The console and the control cabinet are coming along, so now I need the arm that does the work: a microsurgery assistance robot arm. It copies the surgeon's hand ten times smaller and reports what its tip feels. Research hospitals will use it to practise joining tiny vessels with 9-0 to 11-0 thread. It's for the lab only. The tip gets wet with saline and is wiped clean, never sterilised.

It bolts to an optical bench, M6 holes on a 25 mm grid. One person should be able to lift it, so 15 kg at most. In any position keep it under 850 mm high and 1 m long, with the tip at least 250 mm out from the arm's own foot so there's room for the work. The tip needs 90 mm of travel both ways across the bench and 130 mm up and down, at 40 mm/s. It should tilt sideways 40° each way, turn 80° each way, and bend at the wrist 60° each way in two directions. It must push 2 N sideways while still gripping a needle with 1 N, and carry 50 g. We want 10 micron positioning at the tip and to feel 0.01 N in three directions. If power fails, nothing may drop or swing down. The cabinet gives 24 V for power and 5 V for sensors.

We'll build four arms a year in our own precision machine shop. There's no money for moulds or dies, and we have no wire erosion. Aim for about 40,000 euros an arm in parts and shop time, without the cabinet.

**Design reasoning**

**What the tip asks of everything behind it**

The outside forces are small. From jaw tip to wrist pitch pin I allow 50 mm, so 2 N asks 100 N mm of pitch. From tip to yaw pin is 38 mm, which asks 76 N mm. The arm's own weight is the larger load on the big axes, and 10 microns is the hardest number.

**Keeping the tip on the tilt axis**

A jointed arm is compact, but each joint acts on a long lever. One step of an 18 bit encoder is 24 microradians, which is 10 microns at 400 mm. So three straight slides do the positioning, and the tilt axis (R1) runs level and points at the tip. In the neutral posture the tip is 2 mm off that axis, and the same encoder step moves it less than 0.1 micron.

An arc carries the instrument from R1 up and over the work. The turning axis (R2) leans 25° and passes through the wrist. With R1 310 mm above the bench and 78 mm of upward lift, the height limit leaves about 460 mm for the arc; it uses 351.

**Three slides, two of them alike**

Linear motors would be smooth, but they cost more. I use 8 mm ball screws of 2 mm lead. At 50 mm/s they turn at 1,500 rpm, and 100 N takes 5 W, so a 50 W servo has ample margin. X and Y share one stage body, motor bracket and end plate, which serves the price. Their motors stand in line with the screws, because the length limit allows it. Each stage has 116 mm between bumpers, 110 of it working.

A third such stage on edge would miss the 130 mm of lift. For Z I buy a 60 mm steel U-rail actuator, 330 mm long, with 166 mm between bumpers and 151 between switches. It lifts about 4.2 kg, or 41 N, against 150 N rated. A motor on top would put half a kilogram at the end of the column. One below would run into the X table. It stands beside the rail and drives through a 1:1 toothed belt.

The motor's own brake acts through that belt, so a broken belt would drop the carriage. A second spring brake therefore grips the screw itself. It sits on the rail cap, on a longer upper end of the screw, since the X table leaves no room below, and it weighs only 62 g. The 41 N turn the screw with 41 × 2 / 2π = 13 N mm; the brake, the same as R1's, holds 200. The controller closes both Z brakes when the Z scale and motor disagree. How far the carriage sinks before they grip is to be tested.

**Tilting the arc without play**

With the arc and head at about 2.1 kg and their centre some 170 mm above R1, a 45° tilt needs 2.1 × 9.81 × 0.17 × sin 45° = 2.5 N m. The drive is rated at 5 N m and peaks at 15. A planetary gear with 5 arcminutes of play would shift a tip bent 50 mm off the axis by 0.07 mm, so I use a size 20 strain wave gear, 50:1. One crossed roller bearing, 35 × 60 × 10 mm, takes the overhang. The motor's 0.2 N m brake holds 10 N m at the output. Pins meet a stop block at about 47°.

**One arc from one plate**

A bolted frame would waste less metal, but its joints could slip between the encoder and the tip. At four a year, with no moulds, I mill the arc from 6061 plate, from both sides. A band 7 mm thick and up to 88 mm wide resists sideways bending, and a narrow web with ribs braces it in its own plane. The inside corners are radiused for ordinary cutters.

**Motors in the head, cables to the wrist**

The clevis at the wrist is 11 mm across and the jaw motors are 16 mm, so the motors stay in the head. Tungsten cables of 0.45 mm run down a 6 mm tube. One pair turns the wrist link and one pair turns each jaw: together the jaws yaw, against each other they grip.

Each pair passes over pulleys in a sliding yoke, which a spring lifts with 27 N/mm × 3 mm, or about 80 N. That puts 40 N in each run. The rated 130 N mm on a 3.2 mm radius makes a difference of 40 N, so the runs carry 60 and 20 N. At the 200 N mm peak they carry 71 and 9 N, so neither goes slack, and the cable breaks at 290 N. If bedding-in lets the yoke rise 0.1 mm, the spring loses only 2.7 N of its 80.

R2 must resist 2 N at up to 47 mm plus the offset pitch motor, about 0.13 N m together. Its geared actuator gives 0.3 N m.

**Jaws that feel**

Strain gauges would put wires and wet electrical joints at the tip. I bond four optical fibres with gratings to each jaw; the price is an optical reader in the cabinet. Two windows leave bars 0.8 mm wide and 3.2 mm thick, and a slit at each makes one bar carry the force. At 2 N the stress is 2 × 25.3 / 0.34 = 150 MPa. The fibre grooves run along the bars; even with their 0.15 mm taken off the whole face it is 2 × 25.3 / 0.225 = 225 MPa, against a yield of about 1,300 MPa for hardened 420 steel. The slits are 1.2 mm wide so that they can be milled. The pin bore is reamed before hardening.

**Metals and processes**

Plates, blocks and brackets are milled 6061, and round pieces are turned. The cable tray, connector panel and spring plate are laser-cut 5052. The wrist's clevis, link and idlers are 316, and the jaws, pins and cable eyelet are hardened 420. Brass and bronze stay up in the head, away from saline. Motors, gears, bearings, guides, screws and encoders are bought.

**Leads that move with five axes**

Two keyed sockets and two fibre adapters sit on a panel at the base. Clips on the base take the pull of the moving wire loops. The head harness is tied to a tray under R1, and its encoder lead to the arc. Two small boards chain the head's encoders onto one cable. Every limit switch and read head has its own plug. The screw brake's two wires leave the Z motor's plug and run up inside the upright.

**Building and mending it**

The Y stage goes on the base, X on Y, then the lift, R1 and the arc. Within R1 the motor goes in last, with the wave generator on its shaft, and pulls out backward. The head is built on the bench and held by four screws. A tendon has a ferrule at each end that drops in from the side, so changing one means lifting out its yoke and drifting out the pitch pin and, for a jaw, the yaw pin, without breaking a bond. The belt guard pulls off forward.

**Check against the brief**

- Bench: met, four M6 holes at 150 × 175 mm.
- Mass: estimates run from 11 to 12.7 kg against 15; to be weighed.
- Height and length: met, about 740 mm of 850 and 880 mm of 1,000 at the worst positions.
- Tip to foot: met against 250 mm, about 350 mm from the base plate, and 320 from the end of the X stage, with the slide back and the wrist bent inward.
- Travel and speed: met, 110 × 110 × 151 mm at 50 mm/s, where 90 × 90 × 130 mm at 40 mm/s is asked.
- Angles: met, 45° tilt for 40°, 90° turn for 80°, 70° at both wrist joints for 60°. Yawed fully toward the back jaw, the jaws can open only about 5° before that jaw meets its stop.
- 2 N with 1 N of grip: met by calculation. Yaw leaves (130 − 76) / 38 = 1.4 N. A yaw push also loads pitch through the idlers, by 58 N mm, so a slanting push asks at most √(100² + 58²) = 116 of pitch's 130 N mm.
- 50 g: met, 25 N mm at pitch, rated 130.
- Thread, 9-0 to 11-0: the jaws meet smooth and flat over their last 4.5 mm, as such needle holders do; their hold on needle and thread is to be tested.
- 10 microns: missed whenever the wrist reverses, where cable friction loses an estimated 0.3 to 0.6 mm. The slides read to 0.1 micron; their accuracy at the tip is to be tested. A stereo camera must watch the tip itself, so that the slides can take out the loss; whether it resolves 10 microns has to be tested, and it adds to the price.
- 0.01 N: to be tested. It gives about 2.7 microstrain across the jaw but only about 0.6 in the weakest direction.
- Power failure: missed. Z has two spring brakes and R1 has one. R2, the wrist and the jaws have none and rely on friction in gears and cables, so the head may turn and a held needle may fall; to be tested. R2, pitch and both jaw motors need spring brakes too, whose weight and room in the head have to be worked out.
- Supply: met, 24 V and 5 V.
- Saline: stainless parts and tungsten cables at the tip; the life of the unsealed pivots is to be tested.
- Volume and shop: met, with no moulds, dies or wire erosion.
- Price: not costed. Parts and shop hours must be added up against the 40,000 euros before release. The shared stage parts, bought lift and standard drives serve it.

Some weak spots stay open, and one of them can hurt someone. The tube alone bends 2 × (140³ − 73.5³) / (3 × 193,000 × 32.9) = 0.25 mm under 2 N, and with the cables the tip gives an estimated 0.7 to 1.1 mm. That misses the 10 microns under load too, and the controller must correct it from the measured force. The stage ends are uncovered and can pinch. Covers must close them, which may cost some of the 20 mm of spare travel. They have to fold, since the tables run 22 mm out over the stage ends, and their shape has to be worked out. The bare fibres bow out about 20 mm from the shaft's axis at the wrist, so the arm suits open work and not narrow openings; the buyer has yet to be asked whether the exercises allow that. The 5 mm capstans and the wrist idlers, 4.5 mm at the root, bend the cables tightly, and their life must be tested.

The model below doesn't have the head's brakes, the covers or the camera yet. All three hold up its release.

design.py (build123d, millimetres) builds the pieces and their assembly, and ends with product, the parts list, where each made piece names the folder of its shop programs. Its other words: bodies: what moves as one, the first standing still; joins: how the copies of a body hold; joints: a tree, each at 0 in the pose drawn; stops: copies that meet at the end of a range; couples: gears, screws, belts and cables; springs: their two ends; cables: drawn only; order: each copy with the way it comes from, and how far; show: about six seconds of the product at work; stands: false if it is held, hung or bolted down; mounted: what a wall, door or bench holds; yearly: how many are made in a year; spec: the ratings, loads, sizes and flows of such a product; drives: what moves each axis; tools: tool points with their payload. Part 1 of 5:

FILE: design.py
"""Follower arm of a bilateral microsurgery system: X, Y and Z stages, a swinging arc (R1), a turning head (R2), a cable-driven wrist and two sensing jaws."""

import math
from functools import cache

from build123d import *


# ---------------------------------------------------------------- standard sizes
# thread: pitch, clearance hole, counterbore, head, height of the head, key
METRIC = {1.6: (0.35, 1.8, 3.5, 3, 1.6, 1.5), 2: (0.4, 2.4, 4.3, 3.8, 2, 1.5), 2.5: (0.45, 2.9, 5, 4.5, 2.5, 2), 3: (0.5, 3.4, 6, 5.5, 3, 2.5),
          4: (0.7, 4.5, 8, 7, 4, 3), 5: (0.8, 5.5, 9.5, 8.5, 5, 4), 6: (1, 6.6, 11, 10, 6, 5)}
BUTTON_HEAD = {2.5: (4.7, 1.4, 1.5), 3: (5.7, 1.65, 2)}
# bearing: bore, outside, width, outside of the inner ring
BEARINGS = {"683": (3, 7, 3, 4.3), "686": (6, 13, 5, 8.2), "698": (8, 19, 6, 11.5), "71802": (15, 24, 5, 17.9), "706": (6, 17, 6, 9.4), "RB3510": (35, 60, 10, 46)}
DRILL_POINT = 140
LEAD_IN = 0.3
PLAY = 0.04  # off the diameter of every pilot
BOND = 0.02  # the gap in a small bonded seat, for retaining compound
FIT = 0.02  # a dowel's hole is this much under where it is pressed in, and over where it locates
CLAMP = 0.6  # a pair of bearings stands out of its seat by more than its width may fall short (0.5), so that its cap clamps it; a single one by half
O_RING_CORD, O_RING_STEP = 1.5, (3.8, 1.15)  # the step round a pilot: wider, and deep
UP, DOWN, LEFT, RIGHT, FRONT, BACK = (0, 0, 1), (0, 0, -1), (-1, 0, 0), (1, 0, 0), (0, -1, 0), (0, 1, 0)


def corners(a, b, about=(0, 0)):
    return [(about[0] + i * a, about[1] + j * b) for i in (-1, 1) for j in (-1, 1)]


def polar(r, angle, about=(0, 0)):
    return about[0] + r * math.cos(math.radians(angle)), about[1] + r * math.sin(math.radians(angle))


def ring_of(d, count, start=0, about=(0, 0)):
    return [polar(d / 2, start + 360 * k / count, about) for k in range(count)]


def on_x(x, spots):
    return [(x, y, z) for y, z in spots]


def on_y(y, spots):
    return [(x, y, z) for x, z in spots]


def on_z(z, spots):
    return [(x, y, z) for x, y in spots]


# ---------------------------------------------------------------- servo (40 mm flange), ball screw, sensors
SERVO_W, SERVO_FLANGE, SERVO_PILOT, SERVO_SHAFT, SERVO_SHAFT_L = 40, 5, 30, 8, 25
SERVO_L, BRAKE_SERVO_L = 70, 126
SERVO_HOLES = ring_of(46, 4, 45)
SCREW_D, SCREW_LEAD, JOURNAL_D, STUB_D = 8, 2, 6, 5
THRUST_D, THRUST_L, THRUST_RELIEF = BEARINGS["706"][1], 2 * BEARINGS["706"][2], 13.5  # angular contact pair
FLOAT_D, FLOAT_SEAT = BEARINGS["686"][1], 5.5  # floating bearing
LOCK_THREAD_L, LOCKNUT_D, LOCKNUT_L = 7, 12, 5
CAP_W, CAP_H, CAP_T, CAP_HOLES = 32, 24, 3, corners(12, 8)
NUT_D, NUT_L, NUT_FLANGE_D, NUT_FLANGE_T, NUT_FLATS = 16, 21, 29, 5, 20
NUT_HOLES = [polar(11.5, a) for a in (30, 150, 210, 330)]
COUPLING_D, COUPLING_L, COUPLING_SCREWS = 19, 20, (3.5, 16)
SWITCH_L, SWITCH_W, SWITCH_SINK, SWITCH_GAP = 26, 8, 3, 1  # it senses through its top face, in which the screw's head lies flush
SENSOR_PITCH = 12
READER_L, READER_H, READER_T = 30, 9, 12.7
FLAG_L, FLAG_H, FLAG_T, FLAG_BACK, FLAG_BLADE, LIFT_FLAG_L, LIFT_FLAG_FOOT = 28, 16, 12, 6, 3, 20, 5
SCALE_W, SCALE_T, SCALE_L = 6, 0.5, 150

# ---------------------------------------------------------------- base and table stages
BASE_W, BASE_L, BASE_T, BASE_SHIFT = 175, 300, 10, 28
BENCH_HOLES = [(x, y) for x in (-75, 75) for y in (-100, 75)]  # M6 on the 25 mm grid of an optical bench
BASE_TAB, LOOM_CLIP_X, LOOM_CLIP_Y = (-113, 69, 127), -105, (119, 77.5)  # carries the clips of the two moving looms: its edge, and from and to in y; their screws
BASE_WINDOWS = [(0, -113, 128, 56), (0, -BASE_SHIFT, 64, 92), (-66, -BASE_SHIFT, 26, 92), (66, -BASE_SHIFT, 26, 92), (0, 72, 128, 86), (32, 132, 92, 21)]  # x, y, width, length
PANEL_AT, PANEL_W, PANEL_H, PANEL_FOOT, PANEL_T, PANEL_R = (-55, 160), 62, 62, 32, 2, 3
PANEL_SOCKETS, SOCKET = [(-15.5, 27), (15.5, 27)], (25, 28, 2.5, 32)  # size 4B: thread, flange, and length before and behind the panel's face
PANEL_ADAPTERS, ADAPTER_BODY, ADAPTER_FLANGE, ADAPTER_PITCH = [(-14, 52), (14, 52)], (12.8, 9.3, 26), (22, 2), 18  # MPO adapters with the SC footprint
ADAPTER_HOLES = [(x + i * ADAPTER_PITCH / 2, z) for x, z in PANEL_ADAPTERS for i in (-1, 1)]
ADAPTER_PORT, FIBRE_PLUG, FIBRE_BOOT_L = (9.8, 5, 10), (12.4, 7.6, 12), 8  # each: wide, high and long
PANEL_HOLES, PANEL_PLAY = [(-20, -24), (20, -24)], 0.3
STAGE_H, STAGE_L, STAGE_W, STAGE_FLOOR = 50, 220, 92, 5
TRAVEL = 116  # from bumper to bumper; the switches trip 2 ahead of each, outside the working 110
SCREW_Z, LEDGE_W, LEDGE_H, RAIL_Y, RAIL_LIP = 21, 10, 32, 31, 1.5  # each rail is pushed against a lip
STAGE_HOLES, STAGE_DOWELS, STAGE_WINDOW = corners(45, 41), [(-8, -41), (8, 41)], (184, 46)
END_HOLES, END_DOWELS = [(y, z) for y in (-RAIL_Y, RAIL_Y) for z in (8, 18)], [(-RAIL_Y, 26), (RAIL_Y, 26)]
RAIL_L, RAIL_W, RAIL_H, RAIL_SEAT, RAIL_HOLES = 218, 9, 6.5, 3, range(-100, 101, 20)
RAIL_SCREWS = RAIL_HOLES[::2]
RUNNER_L, RUNNER_W, RUNNER_H, RUNNER_HOLES, RUNNER_THREAD = 29, 20, 10, corners(5, 7.5), 3
RUNNERS, RUNNER_SINK = corners(35, RAIL_Y), 4.6  # the screws stop short of the runners' shallow threads
TABLE_L, TABLE_W, TABLE_UNDER, SKIRT_T, SKIRT_Z, SHORT_SKIRT_L = 148, 116, LEDGE_H + RUNNER_H, 8, 20, 90
TABLE_POCKETS, TABLE_POCKET_DEPTH = [(0, -35, 38, 26), (-61, 0, 17, 90), (0, 35, 38, 26), (61, 0, 17, 90)], 4  # x, y, length and width
HEEL_X, HEEL_T, HEEL_PAD = 17, 16, (18, 4)  # where the upper table's skirt grows thick for the upright, and to what; the pad on top: from y, and high
BUMPER_D, BUMPER_T, BUMPER_Z = 6, 3, 38
RIB_L, RIB_Z, RIB_POCKET = STAGE_L - TRAVEL - 2 * BUMPER_T, 35, (26, 32)
RIB_Y = (RUNNER_W / 2 - RAIL_Y, RAIL_Y - RUNNER_W / 2 - 0.5)  # the front runners are pushed against the rib; the rear ones follow their rail
NUT_BLOCK_L, NUT_BLOCK_W, NUT_BLOCK_Z, NUT_BLOCK_HOLES, NUT_BLOCK_DOWELS = 30, 32, 10, corners(6, 11, (4, 0)), [(4, -11), (4, 11)]
END_W, END_T, BRACKET_L, BRACKET_FLANGE, COUPLING_ROOM = 72, 8, 56, 10, 24
COUPLING_X, STUB_L, BRACKET_CLIP = 20.5, 11, (-40, -12)
SENSOR_Z, SWITCH_X = 25, 75
X_TABLE_AT, X_POSE = (-132, 39), 25

# ---------------------------------------------------------------- Z stage; its frame stands on the screw's axis at the rail's lower end
Z_AXIS = (-89, 81, 162)
Z_RAIL_W, Z_RAIL_L, Z_RAIL_FRONT, Z_RAIL_BACK, Z_RAIL_WALL, Z_RAIL_FLOOR = 60, 330, -7, 16, 10, 7
Z_HOLE_X, Z_RAIL_HOLES, Z_BOLTED = 15, range(42, 313, 45), 4
Z_END_HOLES, Z_END_DOWELS = [(-25, 3), (25, 3)], [(-25, 11), (25, 11)]
Z_BLOCK_Z, Z_BLOCK_L, Z_BLOCK_FACE, Z_BLOCK_HOLES = 94, 152, -21, (130, 170, 210)
Z_BUMPER_D, Z_BUMPER_T, Z_STUB_L, Z_TAIL_L = 16, 6, 15, 10.5  # the tail, above the floating bearing, carries the screw's brake
Z_CAP_H, RAIL_CAP_BEVEL, RAIL_CAP_R, Z_FOOT_H, Z_FOOT_FRONT = 11, 1.5, (9, 3), 16, -15
Z_FOOT_HOLES, Z_FOOT_BACK = corners(20, 9.5), Z_RAIL_BACK - 0.5  # foot and belt housing stand clear of the upright, so that the rail alone locates them
Z_SWITCHES, Z_FLAG_Z, Z_READER_Z, Z_SCALE_X, Z_SCALE_L = (38, 219), 131, 160, -25.3, 200  # the switches trip 10 and 5 ahead of the bumpers
BELT_BOX_X, BELT_BOX_Y, BELT_BOX_H, BELT_BOX_TOP, GUARD_FLOOR = (-121, 34), (-21, 22), 31, 6, 2
BELT_ROOM_X, BELT_ROOM_HALF = (-119, 25), 13.5
BELT_BOX_STEP, BELT_BOX_BEVEL = -34, 14
GUARD_HOLES, GUARD_SINK, BELT_BOX_CLIP = [(-60, -17.2), (-36, -17.2)], 2.7, (-96, -18)
BELT_CENTRES, PULLEY_TEETH, BELT_PITCH, BELT_W, BELT_T = 95, 30, 2, 6, 0.8  # GT2 belt, 250 long
PULLEY_D, PULLEY_Z, PULLEY_L, PULLEY_SCREW_Z = PULLEY_TEETH * BELT_PITCH / math.pi - 0.5, -38, 14, 11
MOTOR_PLATE_X, MOTOR_PLATE_W, MOTOR_PLATE_T = (-23, 31), 42, 6
MOTOR_PLATE_HOLES, TENSION_SLOT = [(25.5, -9), (25.5, 9)], (6, 3.4)
UPRIGHT_D, UPRIGHT_Z, UPRIGHT_WEB, UPRIGHT_WALL = 44, (-84, 195), 8, 5
UPRIGHT_TAPER, UPRIGHT_SLOT = (100, 14), (30, 16, 74, 14)  # where the walls start to narrow, and to what; the slot's depth from the face, height, length and width
UPRIGHT_WINDOW = (95, 170, 16)  # height, length, width
UPRIGHT_HOLE = (38, -42, 4)  # in each wall: depth from the face, height, diameter
UPRIGHT_BOLTS, UPRIGHT_DOWELS = corners(18, 11, (0, 36.5)), [(-18, 36.5), (18, 36.5)]  # heights over the X stage's underside

# ---------------------------------------------------------------- R1; stations along its axis from the arc's root face, angles from the top toward the viewer
R1_Z = 310
MOUNT_T, MOUNT_Z = 12, (-52, 90)
EAR_X, EAR_R, EAR_CORNER = (-67, -56), 48, 16
EAR_SCREWS, EAR_DOWELS, TRAY_SCREWS = (-40, -18, 18, 40), (-29, 29), (-40, -12)
TRAY_X, TRAY_Y, TRAY_T, TRAY_SLOTS = (-67, 42), (-48, -3), 3, (-12, 0, 28)
SPLINE_D, SPLINE_X, SPLINE_W, SPLINE_HOLES, GEAR_RATIO = 70, -60, 7.5, ring_of(62, 6), 50  # size 20 strain wave set
CUP_D, CUP_END, CUP_BOSS_T, CUP_PILOT, CUP_HOLES = 51, -38.5, 3, 16, ring_of(24, 6)  # flexspline
WAVE_HUB_L = 6
GEAR_FLANGE_D, GEAR_FLANGE_T, GEAR_BODY_D, GEAR_FRONT, GEAR_HOLES = 93, 9, 76, -27, ring_of(84, 8)
CROSS_X = -36  # crossed roller bearing, a push fit on h5 and in H7
RETAINER_T, RETAINER_CIRCLE, SEAL_D, SEAL_W = 6, 68, 50, 4  # with the lip seal
RETAINER_HOLES = ring_of(RETAINER_CIRCLE, 6, 45)
HUB_D, HUB_L, HUB_NECK, HUB_PILOT, HUB_HOLES, HUB_SINK = 56, 16, 40, 12, ring_of(26, 6, 30), 13
ROOT_HOLES, ROOT_DOWEL = ring_of(27, 6), polar(21, 180)
STOP_MID, STOP_HALF, STOP_R, STOP_L = 45, 43, 30, 15
STOP_HOLES = [polar(RETAINER_CIRCLE / 2, STOP_MID + a) for a in (-23, 23)]
STOP_PINS, STOP_PIN_X, STOP_PIN_R = (STOP_MID - 94, STOP_MID + 94), -9, 20
RING_D, RING_T, RING_READER_ANGLE, RING_READER_L = 58, 3, 255, 7
RING_READER_HOLES = [polar(RETAINER_CIRCLE / 2, RING_READER_ANGLE + a) for a in (-9, 9)]
CAN_D, CAN_END, CAN_FLANGE_D, CAN_FLANGE_T, CAN_HOLES = 46, -118, 68, 4, ring_of(60, 4, 45)
CAN_PILOT, CAN_PILOT_L = 50, 4  # wider than the wave generator, so that the motor pulls out with it
STATOR_D, STATOR_X, STATOR_PORT_X, ROTOR_BORE, ROTOR_X = 38, (-106, -80), -107.8, 12, (-103, -83)  # frameless 38 mm motor
ROTOR_BEARINGS, ROTOR_ENDS, ROTOR_TAIL_D, ROTOR_COLLAR, ROTOR_WAY = (-72, -117), (-147, -47), 6, 14, 15
WAVE_WASHER, WAVE_GAP = (18.7, 15.5, 0.7), 0.5  # preloads the rotor's bearings
SHIELD_SPIGOT, SHIELD_RIM, COVER_BORE, COVER_END, COVER_T = 7, 2, 42, -153, 2
SHIELD_ANGLES, COVER_PORTS = (60, 180, 300), [(14, -6), (14, 6)]
BRAKE_D, BRAKE_L, BRAKE_HOLES = 32, 14, ring_of(27, 3)
ENCODER_D, ENCODER_L, ENCODER_HOLES = 22, 7, ring_of(17, 2, 90)
SHIELD_X = CAN_END - SHIELD_RIM - SHIELD_SPIGOT
ROTOR_FLATS = [(3.5, ROTOR_ENDS[1] - 7, ROTOR_ENDS[1]), (2.5, ROTOR_ENDS[0], SHIELD_X - 0.5)]  # height over the axis, from, to

# ---------------------------------------------------------------- arc, in x and z from R1; the head's frame (u, y, v) stands on the wrist pin
WRIST, LEAN = (399, 48), 25
PAD_T, PAD_HALF, PAD_TOP, PAD_HOLES = 8, 25, 96, [(0, 52, 3.4), (-16, 31, 1.8), (16, 31, 1.8)]
BAND_CENTRE, BAND_R, BAND_T = (2, 167), 210, 7
LEG_U, LEG_T, KNEE_V, BRACKET_V, BRACKET_T, BRACKET_HALF = -74, 10, 226, 308, 16, 23
RIM_CENTRE, RIM_R, RIM_T, WEB_HALF = (250, PAD_TOP), 250, 6.5, 5
LOOP_CENTRE, LOOP_R, LOOP_T, LOOP_UNDER, EYE_FLOOR = (180, 307), 30, 7.5, [(141, 315.5), (200, 298)], [(150, 319.5), (182, 310), (210, 323)]
DIAGONAL, SHORT_RIB, LOWER_RIB, RIB_T = [(4, 86), (157, 166), (222, 185)], [(17.5, 180), (51, 111)], [(23, 96), (147, 18)], 6.5
WEB_CORNERS = [(7, 91, 3.5), (8, 84, 5.5), (18, 171, 4.5), (22, 179, 12), (47, 112, 3.5), (53, 115, 4.5), (23, 92, 5.5), (29, 96, 6), (140, 18, 9), (145, 23, 9),
               (217, 180, 6), (219, 188, 6), (143, 315, 20), (191, 301, 5.5), (160, 329, 30), (208, 317, 5.5)]  # x, z and radius of the blends between the members
WAIST_HALF, BAND_HALF = 18, 44
BAND_WIDTHS = [(-50, WAIST_HALF), (45, WAIST_HALF), (120, BAND_HALF), (222, BAND_HALF), (275, BRACKET_HALF), (360, BRACKET_HALF)]  # height, half width
ROOT_WIDTHS = [(-1, PAD_HALF), (25, PAD_HALF), (110, WAIST_HALF)]  # x, half width
GUSSET_WIDTHS = [(-1, PAD_HALF), (12, PAD_HALF), (45, WEB_HALF)]
RIB_WIDTHS = [(84, WEB_HALF), (118, WAIST_HALF), (175, WAIST_HALF)]
WINDOW_V, WINDOW_W = (234, 288), 22
LINK_BOARD, LINK_BOARD_V, LINK_BOARD_Y, BOARD_T, SPACER_D, SPACER_L = (48, 36), 286, -1, 1.6, 5, 12
LINK_POSTS = [(-17, 274), (17, 274), (17, 292)]  # y, v
LINK_BOARD_HOLES = [(LINK_BOARD_Y - y, v - LINK_BOARD_V) for y, v in LINK_POSTS]
JACK_Y, JACK, LINK_PLUGS = -14.5, (16, 16, 13.5), (-6.5, 6.5)
JACK_PEGS = [(6.35, 5.5, 3.25), (8.13, 8.94, 1.6)]  # the RJ45 socket's pegs and shield tabs: to each side, back from its mouth, and across

# ---------------------------------------------------------------- head; stations v along R2
NECK_D, NECK_BORE, NECK_V, NECK_PILOT, NECK_HOLES, NECK_PORT_V, NECK_ROOF = 35, 23, 252, 16, ring_of(29, 4, 45), 295, 3
NECK_WAY = (-11, 9, 297)  # a groove in the bore, from the mouth to the port, for the actuator's leads: u, width and end
ACTUATOR_D, ACTUATOR_V, ACTUATOR_L, ACTUATOR_PILOT, ACTUATOR_SHAFT, ACTUATOR_HOLES = 20, 262, 42, 10, 5, ring_of(15, 4, 45)
HOUSING_D, HOUSING_V, HOUSING_HOLES, KEEPER_T, KEEPER_R = 42, 236, ring_of(30, 4, 45), 4, 18.3
HOUSING_GROOVE, GROOVE_DEPTH, SPINDLE_RELIEF, SPINDLE_PITCH = (10.5, 12.5), 0.8, (13.5, 14.5), 0.5  # stations from each piece's lower face
SPINDLE_D, SPINDLE_TOP, SPINDLE_PILOT, SPINDLE_HOLES, SPINDLE_SCREW_V, SPINDLE_NUT_L = 17.8, 256.5, 7, ring_of(11.5, 4, 45), 254, 3
PLATE_T, TOP_V, MID_V, DECK_V, FLOOR_V = 4, 227, 197, 179, 152
POSTS, POST_D, TOP_BACK, TURN_PIN, RING_SLIT = corners(15, 19), 7, -27, (-20, 0), 3.5
POST_PILOT, PILLAR_PILOT, PILOT_L, POST_BOSS = 5, 4, 1.5, 2.5  # these locate the head's four plates on each other
PITCH_MOTOR, JAW_MOTORS, DECK_WINDOW = (34, 0), [(0, 30), (0, -30)], (24, 28, 5)
PITCH_MOTOR_D, PITCH_MOTOR_L, PITCH_CAP_D, PITCH_CAP_L, PITCH_PILOT = 24, 43.5, 17, 25.5, 10
PITCH_HOLES = ring_of(17, 4, 45)
JAW_MOTOR_D, JAW_MOTOR_L, JAW_PILOT, JAW_MOTOR_HOLES = 16, 46, 7, ring_of(11.5, 2)
DRIVE_D, DRUM_D, DRUM_HUB_D, DRUM_HUB_L, DRUM_L, DRUM_V = 3, 5, 11, 5.5, 8, 170  # capstans
SAW_CUT, DRUM_SCREW, DRUM_WRAP = 0.5, (3.3, 1.8, DRUM_HUB_L / 2), 540  # the clamp's slit and each anchor's slot; the clamp's screw, under its head
DRUM_ANCHOR, ANCHOR_SLOPE, ANCHOR_FLOOR = (-2.8, -2, 4.6), 20, 3.3  # the floor of the ferrule's seat, its slope, and the floor of the slot that lets the cable in
CABLE_D, FERRULE_D, FERRULE_L, STIFFENER_D, STIFFENER_V = 0.45, 0.9, 2, 0.8, (35, 150)  # the tendons
JAW_COUPLING_D, JAW_COUPLING_L, JAW_COUPLING_V, JAW_COUPLING_HUB, JAW_COUPLING_SCREWS = 13, 11, 183.5, 4, (2, 9)
CAPSTAN_SHAFT_L, JAW_SHAFT_L, PITCH_SHAFT_L, SHAFT_WAY = 35, 10.5, 26.5, 5.5
STEADY_D, STEADY_L, STEADY_PILOT, MAGNET = 14, 5.5, 7, (4, 2)  # the outer bearing of the pitch capstan, and the encoder's magnet under it
TIP_ENCODER_D, TIP_ENCODER_L, TIP_ENCODER_EAR, TIP_ENCODER_HOLES = 15, 15, 3, ring_of(11, 2, 90)
FRAME_HALF, PILLAR_W, PILLARS = (12, 38), 6, corners(9, 35)
GUIDE_BLOCK, GUIDE_BLOCK_U, GUIDE_WAY, GUIDE_PORT, GUIDE_V = (24, 26, 21.5), 1, 7, 5, 166
GUIDE_SPOTS = [((6.1, 0), 0), ((-0.4, 5.8), 90), ((-0.4, -5.8), -90)]  # each pair's pin, and the way to its capstan: the six runs go straight down the tube, clear of each other
GUIDE_D, GUIDE_W, GUIDE_GROOVE, GUIDE_BORE, GUIDE_PIN, GUIDE_Y = 9.6, 1.2, (8, 0.8), 2.55, 2.5, 0.62
YOKE_X, YOKE_W, YOKE_R, YOKE_WINDOW, YOKE_PLAY, YOKE_TRAVEL = (-3.5, 5.3), 6, 2.6, (2.55, 10.6), 0.04, 1  # play and travel are to each side
SPRING_PLATE_V, SPRING_PLATE_T = FLOOR_V + PLATE_T + GUIDE_BLOCK[2], 2
YOKE_MOUTH = (2.5, 3.1)  # from where the window is wider, and how wide: the runs part toward their capstan
YOKE_Z = (FLOOR_V + PLATE_T + YOKE_TRAVEL - GUIDE_V, SPRING_PLATE_V - YOKE_TRAVEL - GUIDE_V)
SPRING_WIRE, SPRING_D, SPRING_COILS, SPRING_FREE, SPRING_L = 1.2, 6.4, 5.5, 15, 12  # 27 N/mm, 80 N as fitted: 40 N in each of two runs
SPRING_WASHER = (7, 3.2, 0.5)
HOLDER_T, HOLDER_W, HOLDER_V, HOLDER_FOOT, HOLDER_BOSS = 3, 28, 189, 24, 4
HOLDER_SCREWS, HEAD_BOARD, HEAD_BOARD_V, HEAD_BOARD_HOLES = (-9, 9), (26, 48), 219, (-17, 2)
SHROUD_T, SHROUD_H, SHROUD_SCREWS, HEAD_PLUGS = 9, 37, (-9, 9), (-8, 8)

# ---------------------------------------------------------------- wiring
LARGE_PLUG, SMALL_PLUG, TIE_W, TIE_T, TAPE_T = (18, 12, 8), (16, 7, 5), 2.6, 1, 0.15
SENSOR_PLUG = (15, 7, 5)
RIM_TIE_ANGLE, RIM_TIE_LEAD, SLEEVE_TAPE_FIBRE, FIBRE_SLEEVE_END = 117, (139, -7, 312), (-9, 0), (-1, 6.5, 60)
BAND_HOLDS = [(-17, 8), (-26, 21)]  # the fibres' tape and clip: angle and y
HARNESS_END = (189, -12, 152)
CLIP_T, CLIP_W, CLIP_REACH, LARGE_CLIP, MEDIUM_CLIP, SMALL_CLIP = 1.2, 9, 5.5, 19, 8, 4
BUSH_D, BUSH_BORE, BUSH_L = 6, 4.6, 4  # where leads pass a metal wall

# ---------------------------------------------------------------- instrument
SLEEVE_D, SLEEVE_V, SLEEVE_FLANGE, SLEEVE_BORE, SLEEVE_HOLES, SLEEVE_PILOT_L = 14, 90, 23, 9, corners(6.5, 6.5), 3
SLEEVE_SEAM, SEAM_DEPTH = (94, 95), 0.4
TUBE_D, TUBE_WALL, TUBE_V, TUBE_SOCKET, TUBE_SHOULDER = 6, 0.5, (19.5, 148), 6.05, 2
TUBE_SCREWS, TUBE_CLAMPS = [(129, 0), (129, 180), (100, -45)], [(145, 0), (145, 180)]  # the set screws' and the cap screws' stations and angles
TIP_D, CLEVIS_D, CLEVIS_TAPER, CLEVIS_TOP, CLEVIS_EAR = 11, 7, (8, 17), 23.5, 2.2
CLEVIS_GAP, CLEVIS_STEP, CLEVIS_ROOT, CLEVIS_BORE = 8.44, 7, 13, 6  # no cable comes within 0.15 of the clevis
EYELET_V, EYELET_BORE, EYELET_R, EYELET_LEDGE = 17, 4.4, 8, (5.4, 1)  # the cable guide: its waist, the radius that the cables bend to on it, and the ledge that it stands on
PIN_D, PIN_FIT = 2.02, 0.02  # a pin's hole is this much under where it is pressed in, and over where it runs; for the smallest reamer
WRIST_DRUM_D, LANE_W, LUG_L, LUG_R, FERRULE_POCKET = 6, 0.7, 1, 4.3, (2.6, 2.1, 0.95)  # each run's drum and anchor, on the link and the jaws
LINK_L, LINK_W, LINK_WEB, LINK_BAR, LINK_STOP, LINK_STOP_V = 12, 8.5, 0.9, 2.3, 72, 5
FORK_GAP, FORK_ROOT, FORK_EAR, FORK_TAPER, ROOT_R = 6.5, 8.1, 3.7, (6.5, 10), 0.5  # the yaw fork
DRUM_WASHER = (7.5, 2.1, 0.2)  # closes each lane of the pitch drum
IDLER_D, IDLER_W, IDLER_GROOVE, IDLER_Y, WRAP_PITCH = 5.5, 1.4, (4.5, 1), (-3.5, -2.08, 2.08, 3.5), 0.5
JAW_CHEEK_R, JAW_STOP = 3.7, (-4.4, -0.1)  # the nose that stops yaw, in y and z
JAW_CHEEKS = ((-1.2, -0.02), (1.92, 2.52))  # along the yaw pin; each has a cable's lane on its outside, and the other jaw's inner cheek lies between them
JAW_ROOT, JAW_BODY, JAW_L, JAW_HALF, JAW_T, JAW_GAP, JAW_HEEL_R = 4.6, 27, 38, 3.5, 3.2, 0.1, 3
JAW_WINDOWS, JAW_TIP = [(8.9, 3.2, 4.3, 1.55), (14, 5.4, 2.6, 0.6), (20.9, 5.4, 8.6, 2.65)], (2.2, 1, 1.4)  # station, width, length, radius; the tip's width at its root and end, and its thickness
JAW_PLATFORM = 4.5  # only so much of the tips meets, smooth and flat, as on a needle holder for 9-0 to 11-0
JAW_SLIT = 1.2  # milled in place of a wire-eroded slit
VEE_DEPTH, FIBRE_VEES, FIBRE_D = 0.15, (-0.6, -2.8), 0.15  # the fibres' grooves, in y
# The outer face of each lane: x points to the side that its cable comes down, and y up.
LINK_LANES = [Plane((0, -side * (LINK_WEB / 2 + LANE_W), 0), (side, 0, 0), (0, -side, 0)) for side in (1, -1)]
JAW_LANES = [Plane((JAW_CHEEKS[1][1] + LANE_W, 0, 0), BACK, RIGHT), Plane((JAW_CHEEKS[0][0] - LANE_W, 0, 0), FRONT, LEFT)]


def head_point(u, v):
    """A point of the head's frame, in the arc's x and z."""
    return polar(v, 90 + LEAN, polar(u, LEAN, WRIST))


# ---------------------------------------------------------------- features
def half_section(profile):
    """The corners of a half section. A point of the profile is (diameter, z), or (diameter, z, chamfer)."""
    points, section = [Vector(p[0] / 2, 0, p[1]) for p in profile], []
    for k, p in enumerate(points):
        sides = (points[k - 1], points[(k + 1) % len(points)])
        section += [p + (q - p).normalized() * profile[k][2] for q in sides] if len(profile[k]) > 2 else [p]
    return section


def turned(*profile, mode=Mode.ADD):
    return revolve(Face(Wire.make_polygon(half_section(profile))), Axis.Z, mode=mode)


def grooved(d, root, stations):
    """The points of a profile that make a groove."""
    return (d, stations[0]), (root, stations[0]), (root, stations[1]), (d, stations[1])


def ring(outside, bore, length, z=0, mode=Mode.ADD):
    return turned((bore, z), (outside, z), (outside, z + length), (bore, z + length), mode=mode)


def block(xs, ys, zs, mode=Mode.ADD):
    with Locations((min(xs), min(ys), min(zs))):
        Box(*(abs(b - a) for a, b in (xs, ys, zs)), align=Align.MIN, mode=mode)


def both(half):
    return -half, half


def sink(spots, way, *profile):
    """Cuts a round hole at each spot. The profile is (diameter, depth) from the mouth inward."""
    tool = Solid.revolve(Face(Wire.make_polygon([(0, 0, 0), *((d / 2, 0, depth) for d, depth in profile)] + [(0, 0, profile[-1][1])] * (profile[-1][0] > 0))), 360, Axis.Z)
    add([Plane(origin=spot, z_dir=way).location * tool for spot in spots], mode=Mode.SUBTRACT)


def point_of(d, angle=DRILL_POINT):
    return d / 2 / math.tan(math.radians(angle / 2))


def drill(spots, way, d, depth):
    sink(spots, way, (d, 0), (d, depth))


def clear(spots, way, m, depth, counterbore=0):
    """Clearance holes for screws of size m, counterbored so deep."""
    hole, wide = METRIC[m][1:3]
    sink(spots, way, *([(wide, 0), (wide, counterbore), (hole, counterbore)] if counterbore else [(hole, 0)]), (hole, depth))


def tap(spots, way, m, depth, through=False):
    pitch = METRIC[m][0]
    core, drilled = m - pitch, depth + 3 * pitch
    sink(spots, way, (m, 0), (m, depth), *([] if through else [(core, depth), (core, drilled), (0, drilled + point_of(core))]))


def ream(spots, way, d, depth, through=False, point=DRILL_POINT):
    """A dowel or pin hole with its lead-in."""
    core, drilled = d - 0.2, depth + 0.6
    sink(spots, way, (d + 2 * LEAD_IN, 0), (d, LEAD_IN), (d, depth), *([] if through else [(core, depth), (core, drilled), (0, drilled + point_of(core, point))]))


def seat(spots, way, d, depth):
    """A bored seat with its lead-in and a flat shoulder."""
    sink(spots, way, (d + 2 * LEAD_IN, 0), (d, LEAD_IN), (d, depth))


def vee(start, end, up):
    """Cuts a fine 90 degree groove along a line in a face that looks up."""
    along = Vector(*end) - Vector(*start)
    across = Plane(origin=start, x_dir=up, z_dir=along)
    extrude(across * outline([(-VEE_DEPTH, 0), (0, -VEE_DEPTH), (0, VEE_DEPTH)]), amount=along.length, dir=along.normalized(), mode=Mode.SUBTRACT)


def radial(r, z, angle):
    """The spot on a round piece at that angle, and the way in."""
    return [(*polar(r, angle), z)], (*polar(-1, angle), 0)


def round_corners(sketch, *spots):
    """Rounds the sketch's corner nearest to each (x, y, radius)."""
    for x, y, radius in spots:
        fillet(sketch.vertices().sort_by_distance((x, y, 0))[0], radius)


def outline(points):
    """A face with these corners, whichever way round they run."""
    area = sum(a[0] * b[1] - b[0] * a[1] for a, b in zip(points, points[1:] + points[:1]))
    return Face(Wire.make_polygon(points if area > 0 else points[::-1]))


def strip(points, width):
    """A member of even width along a line of points."""
    points = [Vector(*p) for p in points]
    across = [(b - a).normalized().rotate(Axis.Z, 90) for a, b in zip(points, points[1:])]
    steps = [(m + n) * (width / 2 / (1 + m.dot(n))) for m, n in zip(across[:1] + across, across + across[-1:])]
    return outline([tuple(p + s)[:2] for p, s in zip(points, steps)] + [tuple(p - s)[:2] for p, s in zip(points, steps)][::-1])


def flanks(widths, swap=False):
    """The symmetric outline of a list of (station, half width)."""
    points = list(widths) + [(s, -w) for s, w in widths[::-1]]
    return outline([p[::-1] for p in points] if swap else points)


# ================================================================ base and table stages
def make_base_plate():
    with BuildPart() as p:
        with BuildSketch() as plan:
            RectangleRounded(BASE_W, BASE_L, 8)
            edge, *ends = BASE_TAB
            add(outline([(edge, ends[0]), (0, ends[0]), (0, ends[1]), (edge, ends[1])]))
            round_corners(plan, *((x, y, radius) for x, radius in ((edge, 4), (-BASE_W / 2, 10)) for y in ends))
            for x, y, width, length in BASE_WINDOWS:
                with Locations((x, y)):
                    RectangleRounded(width, length, 10, mode=Mode.SUBTRACT)
        extrude(amount=BASE_T)
        clear(on_z(BASE_T, BENCH_HOLES), DOWN, 6, BASE_T)
        tap(on_z(BASE_T, [(y, -x - BASE_SHIFT) for x, y in STAGE_HOLES]), DOWN, 4, BASE_T, through=True)
        ream(on_z(BASE_T, [(y, -x - BASE_SHIFT) for x, y in STAGE_DOWELS]), DOWN, 4 - FIT, BASE_T, through=True)
        tap(on_z(BASE_T, [(PANEL_AT[0] + x, PANEL_AT[1] + y) for x, y in PANEL_HOLES]), DOWN, 3, BASE_T, through=True)
        tap([(LOOM_CLIP_X, y, BASE_T) for y in LOOM_CLIP_Y], DOWN, 3, BASE_T, through=True)
    return p.part


def make_connector_panel():
    with BuildPart() as p:
        with BuildSketch(Plane.YZ) as section:
            add(outline([(-PANEL_FOOT, 0), (0, 0), (0, PANEL_H), (-PANEL_T, PANEL_H), (-PANEL_T, PANEL_T), (-PANEL_FOOT, PANEL_T)]))
            round_corners(section, (0, 0, PANEL_R + PANEL_T), (-PANEL_T, PANEL_T, PANEL_R))
        extrude(amount=PANEL_W / 2, both=True)
        clear(on_z(PANEL_T, PANEL_HOLES), DOWN, 3, PANEL_T)
        drill(on_y(0, PANEL_SOCKETS), FRONT, SOCKET[0] + PANEL_PLAY, PANEL_T)
        with BuildSketch(Plane.XZ):
            with Locations(*PANEL_ADAPTERS):
                Rectangle(ADAPTER_BODY[0] + PANEL_PLAY, ADAPTER_BODY[1] + PANEL_PLAY)
        extrude(amount=PANEL_T, mode=Mode.SUBTRACT)
        tap(on_y(0, ADAPTER_HOLES), FRONT, 2, PANEL_T, through=True)
    return p.part


def make_stage_body():
    with BuildPart() as p:
        with BuildSketch(Plane.YZ):
            Rectangle(STAGE_W, STAGE_FLOOR, align=(Align.CENTER, Align.MIN))
            with Locations((-RAIL_Y, 0), (RAIL_Y, 0)):
                Rectangle(LEDGE_W, LEDGE_H, align=(Align.CENTER, Align.MIN))
            with Locations(*[(y, 0) for y in both(RAIL_Y - (RAIL_W + RAIL_LIP) / 2)]):
                Rectangle(RAIL_LIP, LEDGE_H + RAIL_LIP, align=(Align.CENTER, Align.MIN))
        extrude(amount=STAGE_L / 2, both=True)
        with BuildSketch():
            RectangleRounded(*STAGE_WINDOW, 10)
        extrude(amount=STAGE_FLOOR, mode=Mode.SUBTRACT)
        tap([(x, y, LEDGE_H) for y in both(RAIL_Y) for x in RAIL_SCREWS], DOWN, 3, 6)
        clear(on_z(STAGE_FLOOR, STAGE_HOLES), DOWN, 4, STAGE_FLOOR)
        ream(on_z(STAGE_FLOOR, STAGE_DOWELS), DOWN, 4 + FIT, STAGE_FLOOR, through=True)
        tap([(x, STAGE_W / 2 - STAGE_FLOOR, 0) for x in both(SWITCH_X)], UP, 3, STAGE_FLOOR, through=True)
        for x, way in zip(both(STAGE_L / 2), (RIGHT, LEFT)):
            tap(on_x(x, END_HOLES), way, 4, 10)
            ream(on_x(x, END_DOWELS), way, 4 - FIT, 6)
    return p.part


def make_stage_table(upper):
    """The lower table carries the X stage on its top, the upper one the upright on a heel at its back."""
    skirt, upright_x, top = TABLE_W / 2 - SKIRT_T, Z_AXIS[0] - X_TABLE_AT[0], STAGE_H + HEEL_PAD[1] * upper
    with BuildPart() as p:
        block(both(TABLE_L / 2), both(TABLE_W / 2), (TABLE_UNDER, STAGE_H))
        for side in (-1, 1):
            block(both((TABLE_L if upper else SHORT_SKIRT_L) / 2), (side * skirt, side * TABLE_W / 2), (SKIRT_Z, TABLE_UNDER))
        with BuildSketch(Plane.XY.offset(RIB_Z)):  # carries the nut block, and meets the bumpers
            with Locations((0, sum(RIB_Y) / 2)):
                RectangleRounded(RIB_L, RIB_Y[1] - RIB_Y[0], 4)
            with Locations(*[(x, 0) for x in both(RIB_L / 2 - 17)[: 2 - upper]]):
                RectangleRounded(*RIB_POCKET, 5.5, mode=Mode.SUBTRACT)
        extrude(amount=TABLE_UNDER - RIB_Z)
        with BuildSketch(Plane.XY.offset(TABLE_UNDER)):
            for x, y, length, width in TABLE_POCKETS[: 2 if upper else 4]:
                with Locations((x, y)):
                    RectangleRounded(length, width, 5.5)
        extrude(amount=TABLE_POCKET_DEPTH, mode=Mode.SUBTRACT)
        if upper:
            with BuildSketch(Plane.XY.offset(SKIRT_Z)) as heel:
                inner = TABLE_W / 2 - HEEL_T
                add(outline([(0, TABLE_W / 2), (0, skirt), (HEEL_X, skirt), (HEEL_X + skirt - inner, inner), (TABLE_L / 2, inner), (TABLE_L / 2, TABLE_W / 2)]))
                round_corners(heel, (HEEL_X, skirt, 5.5))
            extrude(amount=TABLE_UNDER - SKIRT_Z)
            block(both(TABLE_L / 2), (HEEL_PAD[0], TABLE_W / 2), (STAGE_H, top))
            tap([(upright_x + x, TABLE_W / 2, z) for x, z in UPRIGHT_BOLTS], FRONT, 5, 11)
            ream([(upright_x + x, TABLE_W / 2, z) for x, z in UPRIGHT_DOWELS], FRONT, 4 - FIT, 7)
        else:
            tap(on_z(STAGE_H, [(-y, x) for x, y in STAGE_HOLES]), DOWN, 4, STAGE_H - TABLE_UNDER, through=True)
            ream(on_z(STAGE_H, [(-y, x) for x, y in STAGE_DOWELS]), DOWN, 4 - FIT, STAGE_H - TABLE_UNDER, through=True)
        for x, y in RUNNERS:
            face = top if y > 0 else STAGE_H
            clear(on_z(face, [(x + i, y + j) for i, j in RUNNER_HOLES]), DOWN, 3, face - TABLE_UNDER, face - STAGE_H + RUNNER_SINK)
        clear(on_z(STAGE_H, NUT_BLOCK_HOLES), DOWN, 3, STAGE_H - RIB_Z, 5)
        ream(on_z(RIB_Z, NUT_BLOCK_DOWELS), UP, 3 + FIT, 4.5)
        for y, way in ((-TABLE_W / 2, BACK), (TABLE_W / 2, FRONT)):
            clear([(x, y, SENSOR_Z) for x in both(SENSOR_PITCH / 2)], way, 3, SKIRT_T)
    return p.part


def make_table():
    return make_stage_table(False)


def make_upper_table():
    return make_stage_table(True)


def make_motor_bracket():
    """Holds the thrust bearings and the servo. Its origin is on the screw's axis, at the stage body's end."""
    with BuildPart() as p:
        with BuildSketch() as plan:
            add(flanks([(-BRACKET_L, SERVO_W / 2), (-BRACKET_FLANGE, SERVO_W / 2), (-BRACKET_FLANGE, END_W / 2), (0, END_W / 2)]))
            round_corners(plan, *((-BRACKET_FLANGE, y, 5.5) for y in both(SERVO_W / 2)))
        extrude(amount=SERVO_W / 2, both=True)
        seat([(0, 0, 0)], LEFT, THRUST_D, THRUST_L - CLAMP)
        drill([(0, 0, 0)], LEFT, THRUST_RELIEF, BRACKET_L)
        seat([(-BRACKET_L, 0, 0)], RIGHT, SERVO_PILOT, 3)
        drill([(-BRACKET_L, 0, 0)], RIGHT, COUPLING_ROOM, BRACKET_L - THRUST_L - 3)
        with BuildSketch():  # window for the coupling's key
            with Locations((-COUPLING_X - COUPLING_L / 2, 0)):
                RectangleRounded(26, 18, 5.5)
        extrude(amount=SERVO_W / 2, both=True, mode=Mode.SUBTRACT)
        tap(on_x(0, CAP_HOLES), LEFT, 3, 6)
        tap(on_x(-BRACKET_L, SERVO_HOLES), RIGHT, 4, 8.5)
        clear([(0, y, z - SCREW_Z) for y, z in END_HOLES], LEFT, 4, BRACKET_FLANGE)
        ream([(0, y, z - SCREW_Z) for y, z in END_DOWELS], LEFT, 4 + FIT, BRACKET_FLANGE, through=True)
        tap(on_y(SERVO_W / 2, [BRACKET_CLIP]), FRONT, 3, 5)
    return p.part


def make_end_plate():
    with BuildPart() as p:
        with BuildSketch(Plane.YZ):
            RectangleRounded(END_W, SERVO_W, 2)
        extrude(amount=END_T)
        seat([(0, 0, 0)], RIGHT, FLOAT_D, FLOAT_SEAT)
        drill([(0, 0, 0)], RIGHT, 10.5, END_T)
        clear([(0, y, z - SCREW_Z) for y, z in END_HOLES], RIGHT, 4, END_T)
        ream([(0, y, z - SCREW_Z) for y, z in END_DOWELS], RIGHT, 4 + FIT, END_T, through=True)
    return p.part


def make_bearing_cap():
    with BuildPart() as p:
        with BuildSketch():
            RectangleRounded(CAP_W, CAP_H, 4)
            Circle(THRUST_RELIEF / 2, mode=Mode.SUBTRACT)
        extrude(amount=CAP_T)
        clear(on_z(CAP_T, CAP_HOLES), DOWN, 3, CAP_T)
    return p.part


def make_nut_block():
    with BuildPart() as p:
        with BuildSketch(Plane.YZ):
            with Locations((0, NUT_BLOCK_Z - SCREW_Z)):
                Rectangle(NUT_BLOCK_W, RIB_Z - NUT_BLOCK_Z, align=(Align.CENTER, Align.MIN))
        extrude(amount=NUT_BLOCK_L / 2, both=True)
        seat([(-NUT_BLOCK_L / 2, 0, 0)], RIGHT, NUT_D, NUT_BLOCK_L)
        tap(on_x(-NUT_BLOCK_L / 2, NUT_HOLES), RIGHT, 3, 6)
        tap(on_z(RIB_Z - SCREW_Z, NUT_BLOCK_HOLES), DOWN, 3, 7)
        ream(on_z(RIB_Z - SCREW_Z, NUT_BLOCK_DOWELS), DOWN, 3 - FIT, 6)
    return p.part


def make_switch_flag():
    """Its steel blade damps the limit switches. Its origin is between its screws, on the face that is screwed on."""
    top = 5
    with BuildPart() as p:
        with BuildSketch():
            with Locations((0, top)):
                RectangleRounded(FLAG_L, FLAG_H, 1, align=(Align.CENTER, Align.MAX))
        extrude(amount=FLAG_T)
        block(both(FLAG_L), (top - FLAG_H + FLAG_BLADE, top), (FLAG_BACK, FLAG_T), Mode.SUBTRACT)
        tap([(x, 0, FLAG_BACK) for x in both(SENSOR_PITCH / 2)], DOWN, 3, FLAG_BACK, through=True)
    return p.part


# ================================================================ Z stage
def make_upright():
    (low, high), (knee, top) = UPRIGHT_Z, UPRIGHT_TAPER
    stage_z = BASE_T + STAGE_H - Z_AXIS[2]
    with BuildPart() as p:
        with BuildSketch(Plane.YZ):
            add(outline([(0, low), (UPRIGHT_D, low), (UPRIGHT_D, knee), (top, high), (0, high)]))
            with Locations(UPRIGHT_SLOT[:2]):
                SlotOverall(*UPRIGHT_SLOT[2:], rotation=90, mode=Mode.SUBTRACT)
        extrude(amount=Z_RAIL_W / 2, both=True)
        block(both(Z_RAIL_W / 2 - UPRIGHT_WALL), (UPRIGHT_WEB, UPRIGHT_D), UPRIGHT_Z, Mode.SUBTRACT)
        with BuildSketch(Plane.XZ):
            with Locations((0, UPRIGHT_WINDOW[0])):
                SlotOverall(*UPRIGHT_WINDOW[1:], rotation=90)
        extrude(amount=-UPRIGHT_WEB, mode=Mode.SUBTRACT)
        tap([(x, 0, z) for z in Z_RAIL_HOLES[:Z_BOLTED] for x in both(Z_HOLE_X)], BACK, 4, UPRIGHT_WEB, through=True)
        clear([(x, 0, stage_z + z) for x, z in UPRIGHT_BOLTS], BACK, 5, UPRIGHT_WEB)
        ream([(x, 0, stage_z + z) for x, z in UPRIGHT_DOWELS], BACK, 4 + FIT, UPRIGHT_WEB, through=True)
        for x, way in zip(both(Z_RAIL_W / 2), (RIGHT, LEFT)):
            drill([(x, *UPRIGHT_HOLE[:2])], way, UPRIGHT_HOLE[2], UPRIGHT_WALL)
    return p.part


def make_rail_cap():
    with BuildPart() as p:
        with BuildSketch() as plan:
            with Locations((0, Z_RAIL_BACK)):
                Rectangle(Z_RAIL_W, Z_RAIL_BACK + BRAKE_D / 2, align=(Align.CENTER, Align.MAX))
            front, back = plan.vertices().group_by(Axis.Y)
            fillet(front, RAIL_CAP_R[0])
            fillet(back, RAIL_CAP_R[1])
        extrude(amount=Z_CAP_H)
        chamfer(p.faces().sort_by(Axis.Z)[-1].edges(), RAIL_CAP_BEVEL)
        seat([(0, 0, 0)], UP, FLOAT_D, FLOAT_SEAT)
        drill([(0, 0, 0)], UP, 10.5, Z_CAP_H)
        tap(on_z(Z_CAP_H, BRAKE_HOLES), DOWN, 2, 7)
        clear(on_z(Z_CAP_H, Z_END_HOLES), DOWN, 3, Z_CAP_H, 4)
        ream(on_z(0, Z_END_DOWELS), UP, 3 + FIT, 4.5)
    return p.part


def make_rail_foot():
    with BuildPart() as p:
        with BuildSketch():
            with Locations((0, (Z_FOOT_BACK + Z_FOOT_FRONT) / 2)):
                RectangleRounded(Z_RAIL_W, Z_FOOT_BACK - Z_FOOT_FRONT, 1.5)
        extrude(amount=Z_FOOT_H)
        seat([(0, 0, 0)], UP, THRUST_D, THRUST_L - CLAMP)
        drill([(0, 0, 0)], UP, THRUST_RELIEF, Z_FOOT_H)
        tap(on_z(0, CAP_HOLES), UP, 3, 6)
        tap(on_z(0, Z_FOOT_HOLES), UP, 3, 7)
        clear(on_z(0, Z_END_HOLES), UP, 3, Z_FOOT_H, 6)
        ream(on_z(0, Z_END_DOWELS), UP, 3 + FIT, Z_FOOT_H, through=True)
        tap([(x, Z_FOOT_FRONT, Z_FOOT_H - 4) for x in both(Z_HOLE_X)], BACK, 2.5, 4)  # the actuator's holes for a dust cover
    return p.part


def belt_box_plan():
    (x0, x1), (y0, y1), back = BELT_BOX_X, BELT_BOX_Y, Z_FOOT_BACK
    with BuildSketch() as plan:
        add(outline([(x0, y0), (x1 - BELT_BOX_BEVEL, y0), (x1, y0 + BELT_BOX_BEVEL), (x1, back), (BELT_BOX_STEP, back), (BELT_BOX_STEP - y1 + back, y1), (x0, y1)]))
        round_corners(plan, (x0, y0, 3), (x0, y1, 3), (BELT_BOX_STEP, back, 8))
    return plan.sketch

def make_belt_housing():
    """A deck with a back wall. Its origin is on the screw's axis, in its top face."""
    with BuildPart() as p:
        extrude(belt_box_plan(), amount=-BELT_BOX_H)
        block(BELT_BOX_X, (BELT_BOX_Y[0], BELT_ROOM_HALF), (-BELT_BOX_H, -BELT_BOX_TOP), Mode.SUBTRACT)
        with BuildSketch():
            RectangleRounded(CAP_W + 1, CAP_H + 1, 4.5)
            with Locations((-BELT_CENTRES, 0)):
                Circle(12.5)
        extrude(amount=-BELT_BOX_TOP, mode=Mode.SUBTRACT)
        clear(on_z(0, Z_FOOT_HOLES), DOWN, 3, BELT_BOX_TOP)
        clear(on_z(0, GUARD_HOLES), DOWN, 2.5, BELT_BOX_TOP, GUARD_SINK)
        tap([(x - BELT_CENTRES, y, 0) for x, y in MOTOR_PLATE_HOLES], DOWN, 3, BELT_BOX_TOP, through=True)
        tap(on_y(BELT_BOX_Y[1], [BELT_BOX_CLIP]), FRONT, 3, BELT_BOX_Y[1] - BELT_ROOM_HALF, through=True)
    return p.part


def make_belt_guard():
    """Open above and behind: it pulls off to the front, and leaves the belt and both pulleys free."""
    depth = BELT_BOX_H - BELT_BOX_TOP
    with BuildPart() as p:
        extrude(belt_box_plan(), amount=-depth)
        block(BELT_BOX_X, (BELT_ROOM_HALF - 0.3, BELT_BOX_Y[1]), (-depth, 0), Mode.SUBTRACT)
        with BuildSketch() as room:
            add(outline([(x, y) for x, ys in zip(BELT_ROOM_X, (1, -1)) for y in (-BELT_ROOM_HALF, BELT_BOX_Y[1])[::ys]]))
            fillet(room.vertices(), 3.2)
        extrude(amount=GUARD_FLOOR - depth, mode=Mode.SUBTRACT)
        tap(on_z(0, GUARD_HOLES), DOWN, 2.5, 6)
    return p.part


def make_motor_plate():
    """Slides in its slots to tension the belt; both screws are reached from above."""
    with BuildPart() as p:
        with BuildSketch():
            with Locations((sum(MOTOR_PLATE_X) / 2, 0)):
                RectangleRounded(MOTOR_PLATE_X[1] - MOTOR_PLATE_X[0], MOTOR_PLATE_W, 3)
            with Locations(*MOTOR_PLATE_HOLES):
                SlotOverall(*TENSION_SLOT, mode=Mode.SUBTRACT)
        extrude(amount=MOTOR_PLATE_T)
        seat([(0, 0, MOTOR_PLATE_T)], DOWN, SERVO_PILOT, MOTOR_PLATE_T)
        tap(on_z(MOTOR_PLATE_T, SERVO_HOLES), DOWN, 4, MOTOR_PLATE_T, through=True)
    return p.part


# ================================================================ R1
def make_mount_plate():
    """Lies on the Z block. Its origin is in that face, on the rail's centre line, at the height of R1."""
    ear_x, drop = sum(EAR_X) / 2 - Z_AXIS[0], Z_AXIS[2] - R1_Z
    with BuildPart() as p:
        with BuildSketch(Plane.XZ) as face:
            add(outline([(-Z_RAIL_W / 2, MOUNT_Z[0]), (EAR_X[1] - Z_AXIS[0], MOUNT_Z[0]), (EAR_X[1] - Z_AXIS[0], MOUNT_Z[1]), (-Z_RAIL_W / 2, MOUNT_Z[1])]))
            chamfer(face.vertices().group_by(Axis.Y)[-1], 3)
        extrude(amount=MOUNT_T)
        clear([(x, -MOUNT_T, drop + z) for z in Z_BLOCK_HOLES for x in both(Z_HOLE_X)], BACK, 5, MOUNT_T, 5.2)
        clear([(ear_x, 0, z) for z in EAR_SCREWS], FRONT, 4, MOUNT_T, 4.4)
        ream([(ear_x, -MOUNT_T, z) for z in EAR_DOWELS], BACK, 4 + FIT, MOUNT_T, through=True)
        tap([(-Z_RAIL_W / 2, -MOUNT_T / 2, drop + Z_FLAG_Z + z) for z in both(SENSOR_PITCH / 2)], RIGHT, 3, 6)
        clear([(Z_SCALE_X, -MOUNT_T, drop + Z_READER_Z + z) for z in both(SENSOR_PITCH / 2)], BACK, 3, MOUNT_T, 4)
    return p.part


def make_lift_flag():
    """Stands on the mount's edge; its blade reaches back over the faces of the Z limit switches."""
    under, reach = SWITCH_W + SWITCH_GAP, MOUNT_T + Z_RAIL_FRONT + SWITCH_W - Z_BLOCK_FACE
    with BuildPart() as p:
        with BuildSketch():
            with Locations((-MOUNT_T / 2, 0)):
                RectangleRounded(reach, LIFT_FLAG_L, 1.5, align=(Align.MIN, Align.CENTER))
        extrude(amount=under + FLAG_BLADE)
        block((MOUNT_T / 2, reach), both(LIFT_FLAG_L), (0, under), Mode.SUBTRACT)
        clear([(0, y, under + FLAG_BLADE) for y in both(SENSOR_PITCH / 2)], DOWN, 3, under + FLAG_BLADE, under + FLAG_BLADE - LIFT_FLAG_FOOT)
    return p.part


def make_mount_ear():
    """Carries the gear in front and the motor behind. Like all of R1 it is drawn along z, with x upward."""
    t = EAR_X[1] - EAR_X[0]
    with BuildPart() as p:
        with BuildSketch() as face:
            add(flanks([(MOUNT_Z[0], EAR_R), (EAR_R, EAR_R)]))
            round_corners(face, (EAR_R, EAR_R, EAR_CORNER), (MOUNT_Z[0], EAR_R, 2))
        extrude(amount=t)
        seat([(0, 0, t)], DOWN, SPLINE_D, EAR_X[1] - SPLINE_X)
        seat([(0, 0, SPLINE_X - EAR_X[0])], DOWN, CAN_PILOT, SPLINE_X - EAR_X[0])
        drill([(0, 0, 0)], UP, CAN_PILOT + O_RING_STEP[0], O_RING_STEP[1])
        tap(on_z(t, GEAR_HOLES), DOWN, 3, t, through=True)
        tap(on_z(SPLINE_X - EAR_X[0], SPLINE_HOLES + CAN_HOLES), DOWN, 3, SPLINE_X - EAR_X[0], through=True)
        tap([(x, -EAR_R, t / 2) for x in EAR_SCREWS], BACK, 4, 9.5)
        ream([(x, -EAR_R, t / 2) for x in EAR_DOWELS], BACK, 4 - FIT, 6)
        tap([(MOUNT_Z[0], -y, t / 2) for y in TRAY_SCREWS], RIGHT, 3, 6)
    return p.part


def make_cable_tray():
    with BuildPart() as p:
        with BuildSketch():
            with Locations((sum(TRAY_X) / 2, sum(TRAY_Y) / 2)):
                RectangleRounded(TRAY_X[1] - TRAY_X[0], TRAY_Y[1] - TRAY_Y[0], 4)
            with Locations(*[(x, TRAY_Y[0] + 5) for x in TRAY_SLOTS]):
                SlotOverall(7, 3, mode=Mode.SUBTRACT)
        extrude(amount=TRAY_T)
        clear([(sum(EAR_X) / 2, y, TRAY_T) for y in TRAY_SCREWS], DOWN, 3, TRAY_T)
    return p.part


def make_gear_housing():
    top, cross_d, cross_z, (wider, deep) = GEAR_FRONT - CLAMP / 2 - EAR_X[1], BEARINGS["RB3510"][1], CROSS_X - EAR_X[1], O_RING_STEP
    with BuildPart() as p:
        turned((GEAR_FLANGE_D, 0, 0.5), (GEAR_FLANGE_D, GEAR_FLANGE_T, 0.5), (GEAR_BODY_D, GEAR_FLANGE_T), (GEAR_BODY_D, top, 0.3),
               (cross_d, top, 0.5), (cross_d, cross_z), (CUP_D + 4, cross_z), (CUP_D + 4, 7.5), (SPLINE_D, 7.5),
               (SPLINE_D, deep, 0.3), (SPLINE_D + wider, deep), (SPLINE_D + wider, 0))  # the last step takes an O-ring of 70 x 1.5
        clear(on_z(GEAR_FLANGE_T, GEAR_HOLES), DOWN, 3, GEAR_FLANGE_T)
        tap(on_z(top, RETAINER_HOLES), DOWN, 2.5, 6)
    return p.part


def make_bearing_retainer():
    cross_d, proud = BEARINGS["RB3510"][1], CROSS_X + BEARINGS["RB3510"][2] - GEAR_FRONT
    with BuildPart() as p:
        turned((GEAR_BODY_D, 0, 0.3), (GEAR_BODY_D, RETAINER_T, 0.5), (SEAL_D, RETAINER_T, 0.5), (SEAL_D, RETAINER_T - SEAL_W),
               (SEAL_D - 2, RETAINER_T - SEAL_W), (SEAL_D - 2, proud), (cross_d, proud), (cross_d, 0, 0.3))
        clear(on_z(RETAINER_T, RETAINER_HOLES), DOWN, 2.5, RETAINER_T, 2.7)
        tap(on_z(RETAINER_T, STOP_HOLES), DOWN, 3, RETAINER_T, through=True)
        tap(on_z(RETAINER_T, RING_READER_HOLES), DOWN, 2, RETAINER_T, through=True)
    return p.part


def make_output_shaft():
    bore, _, width, _ = BEARINGS["RB3510"]
    collar = CROSS_X - CUP_END
    top = collar + width - 0.2  # short of the ring's face, so that the hub clamps it
    with BuildPart() as p:
        turned((0, -2.5), (CUP_PILOT - PLAY, -2.5, 0.3), (CUP_PILOT - PLAY, 0), (HUB_NECK, 0, 0.3), (HUB_NECK, collar), (bore, collar),
               (bore, top, 0.5), (HUB_PILOT, top, 0.3), (HUB_PILOT, top - 4), (0, top - 4))
        tap(on_z(0, CUP_HOLES), UP, 4, 8.5)
        tap(on_z(top, HUB_HOLES), DOWN, 3, 8.5)
    return p.part


def make_output_hub():
    back = CROSS_X + BEARINGS["RB3510"][2]
    with BuildPart() as p:
        turned((0, back - 3), (HUB_PILOT - PLAY, back - 3, 0.3), (HUB_PILOT - PLAY, back), (HUB_NECK, back, 0.5), (HUB_NECK, -HUB_L), (HUB_D, -HUB_L, 0.5),
               (HUB_D, 0, 0.5), (HUB_PILOT - PLAY, 0), (HUB_PILOT - PLAY, 4, 0.5), (0, 4))
        clear(on_z(0, HUB_HOLES), DOWN, 3, -back, HUB_SINK)
        tap(on_z(0, ROOT_HOLES), DOWN, 4, 9.5)
        ream(on_z(0, [ROOT_DOWEL]), DOWN, 3 - FIT, 6)
        for angle in STOP_PINS:
            ream(*radial(HUB_D / 2, STOP_PIN_X, angle), 4 - FIT, HUB_D / 2 - STOP_PIN_R, point=118)
    return p.part
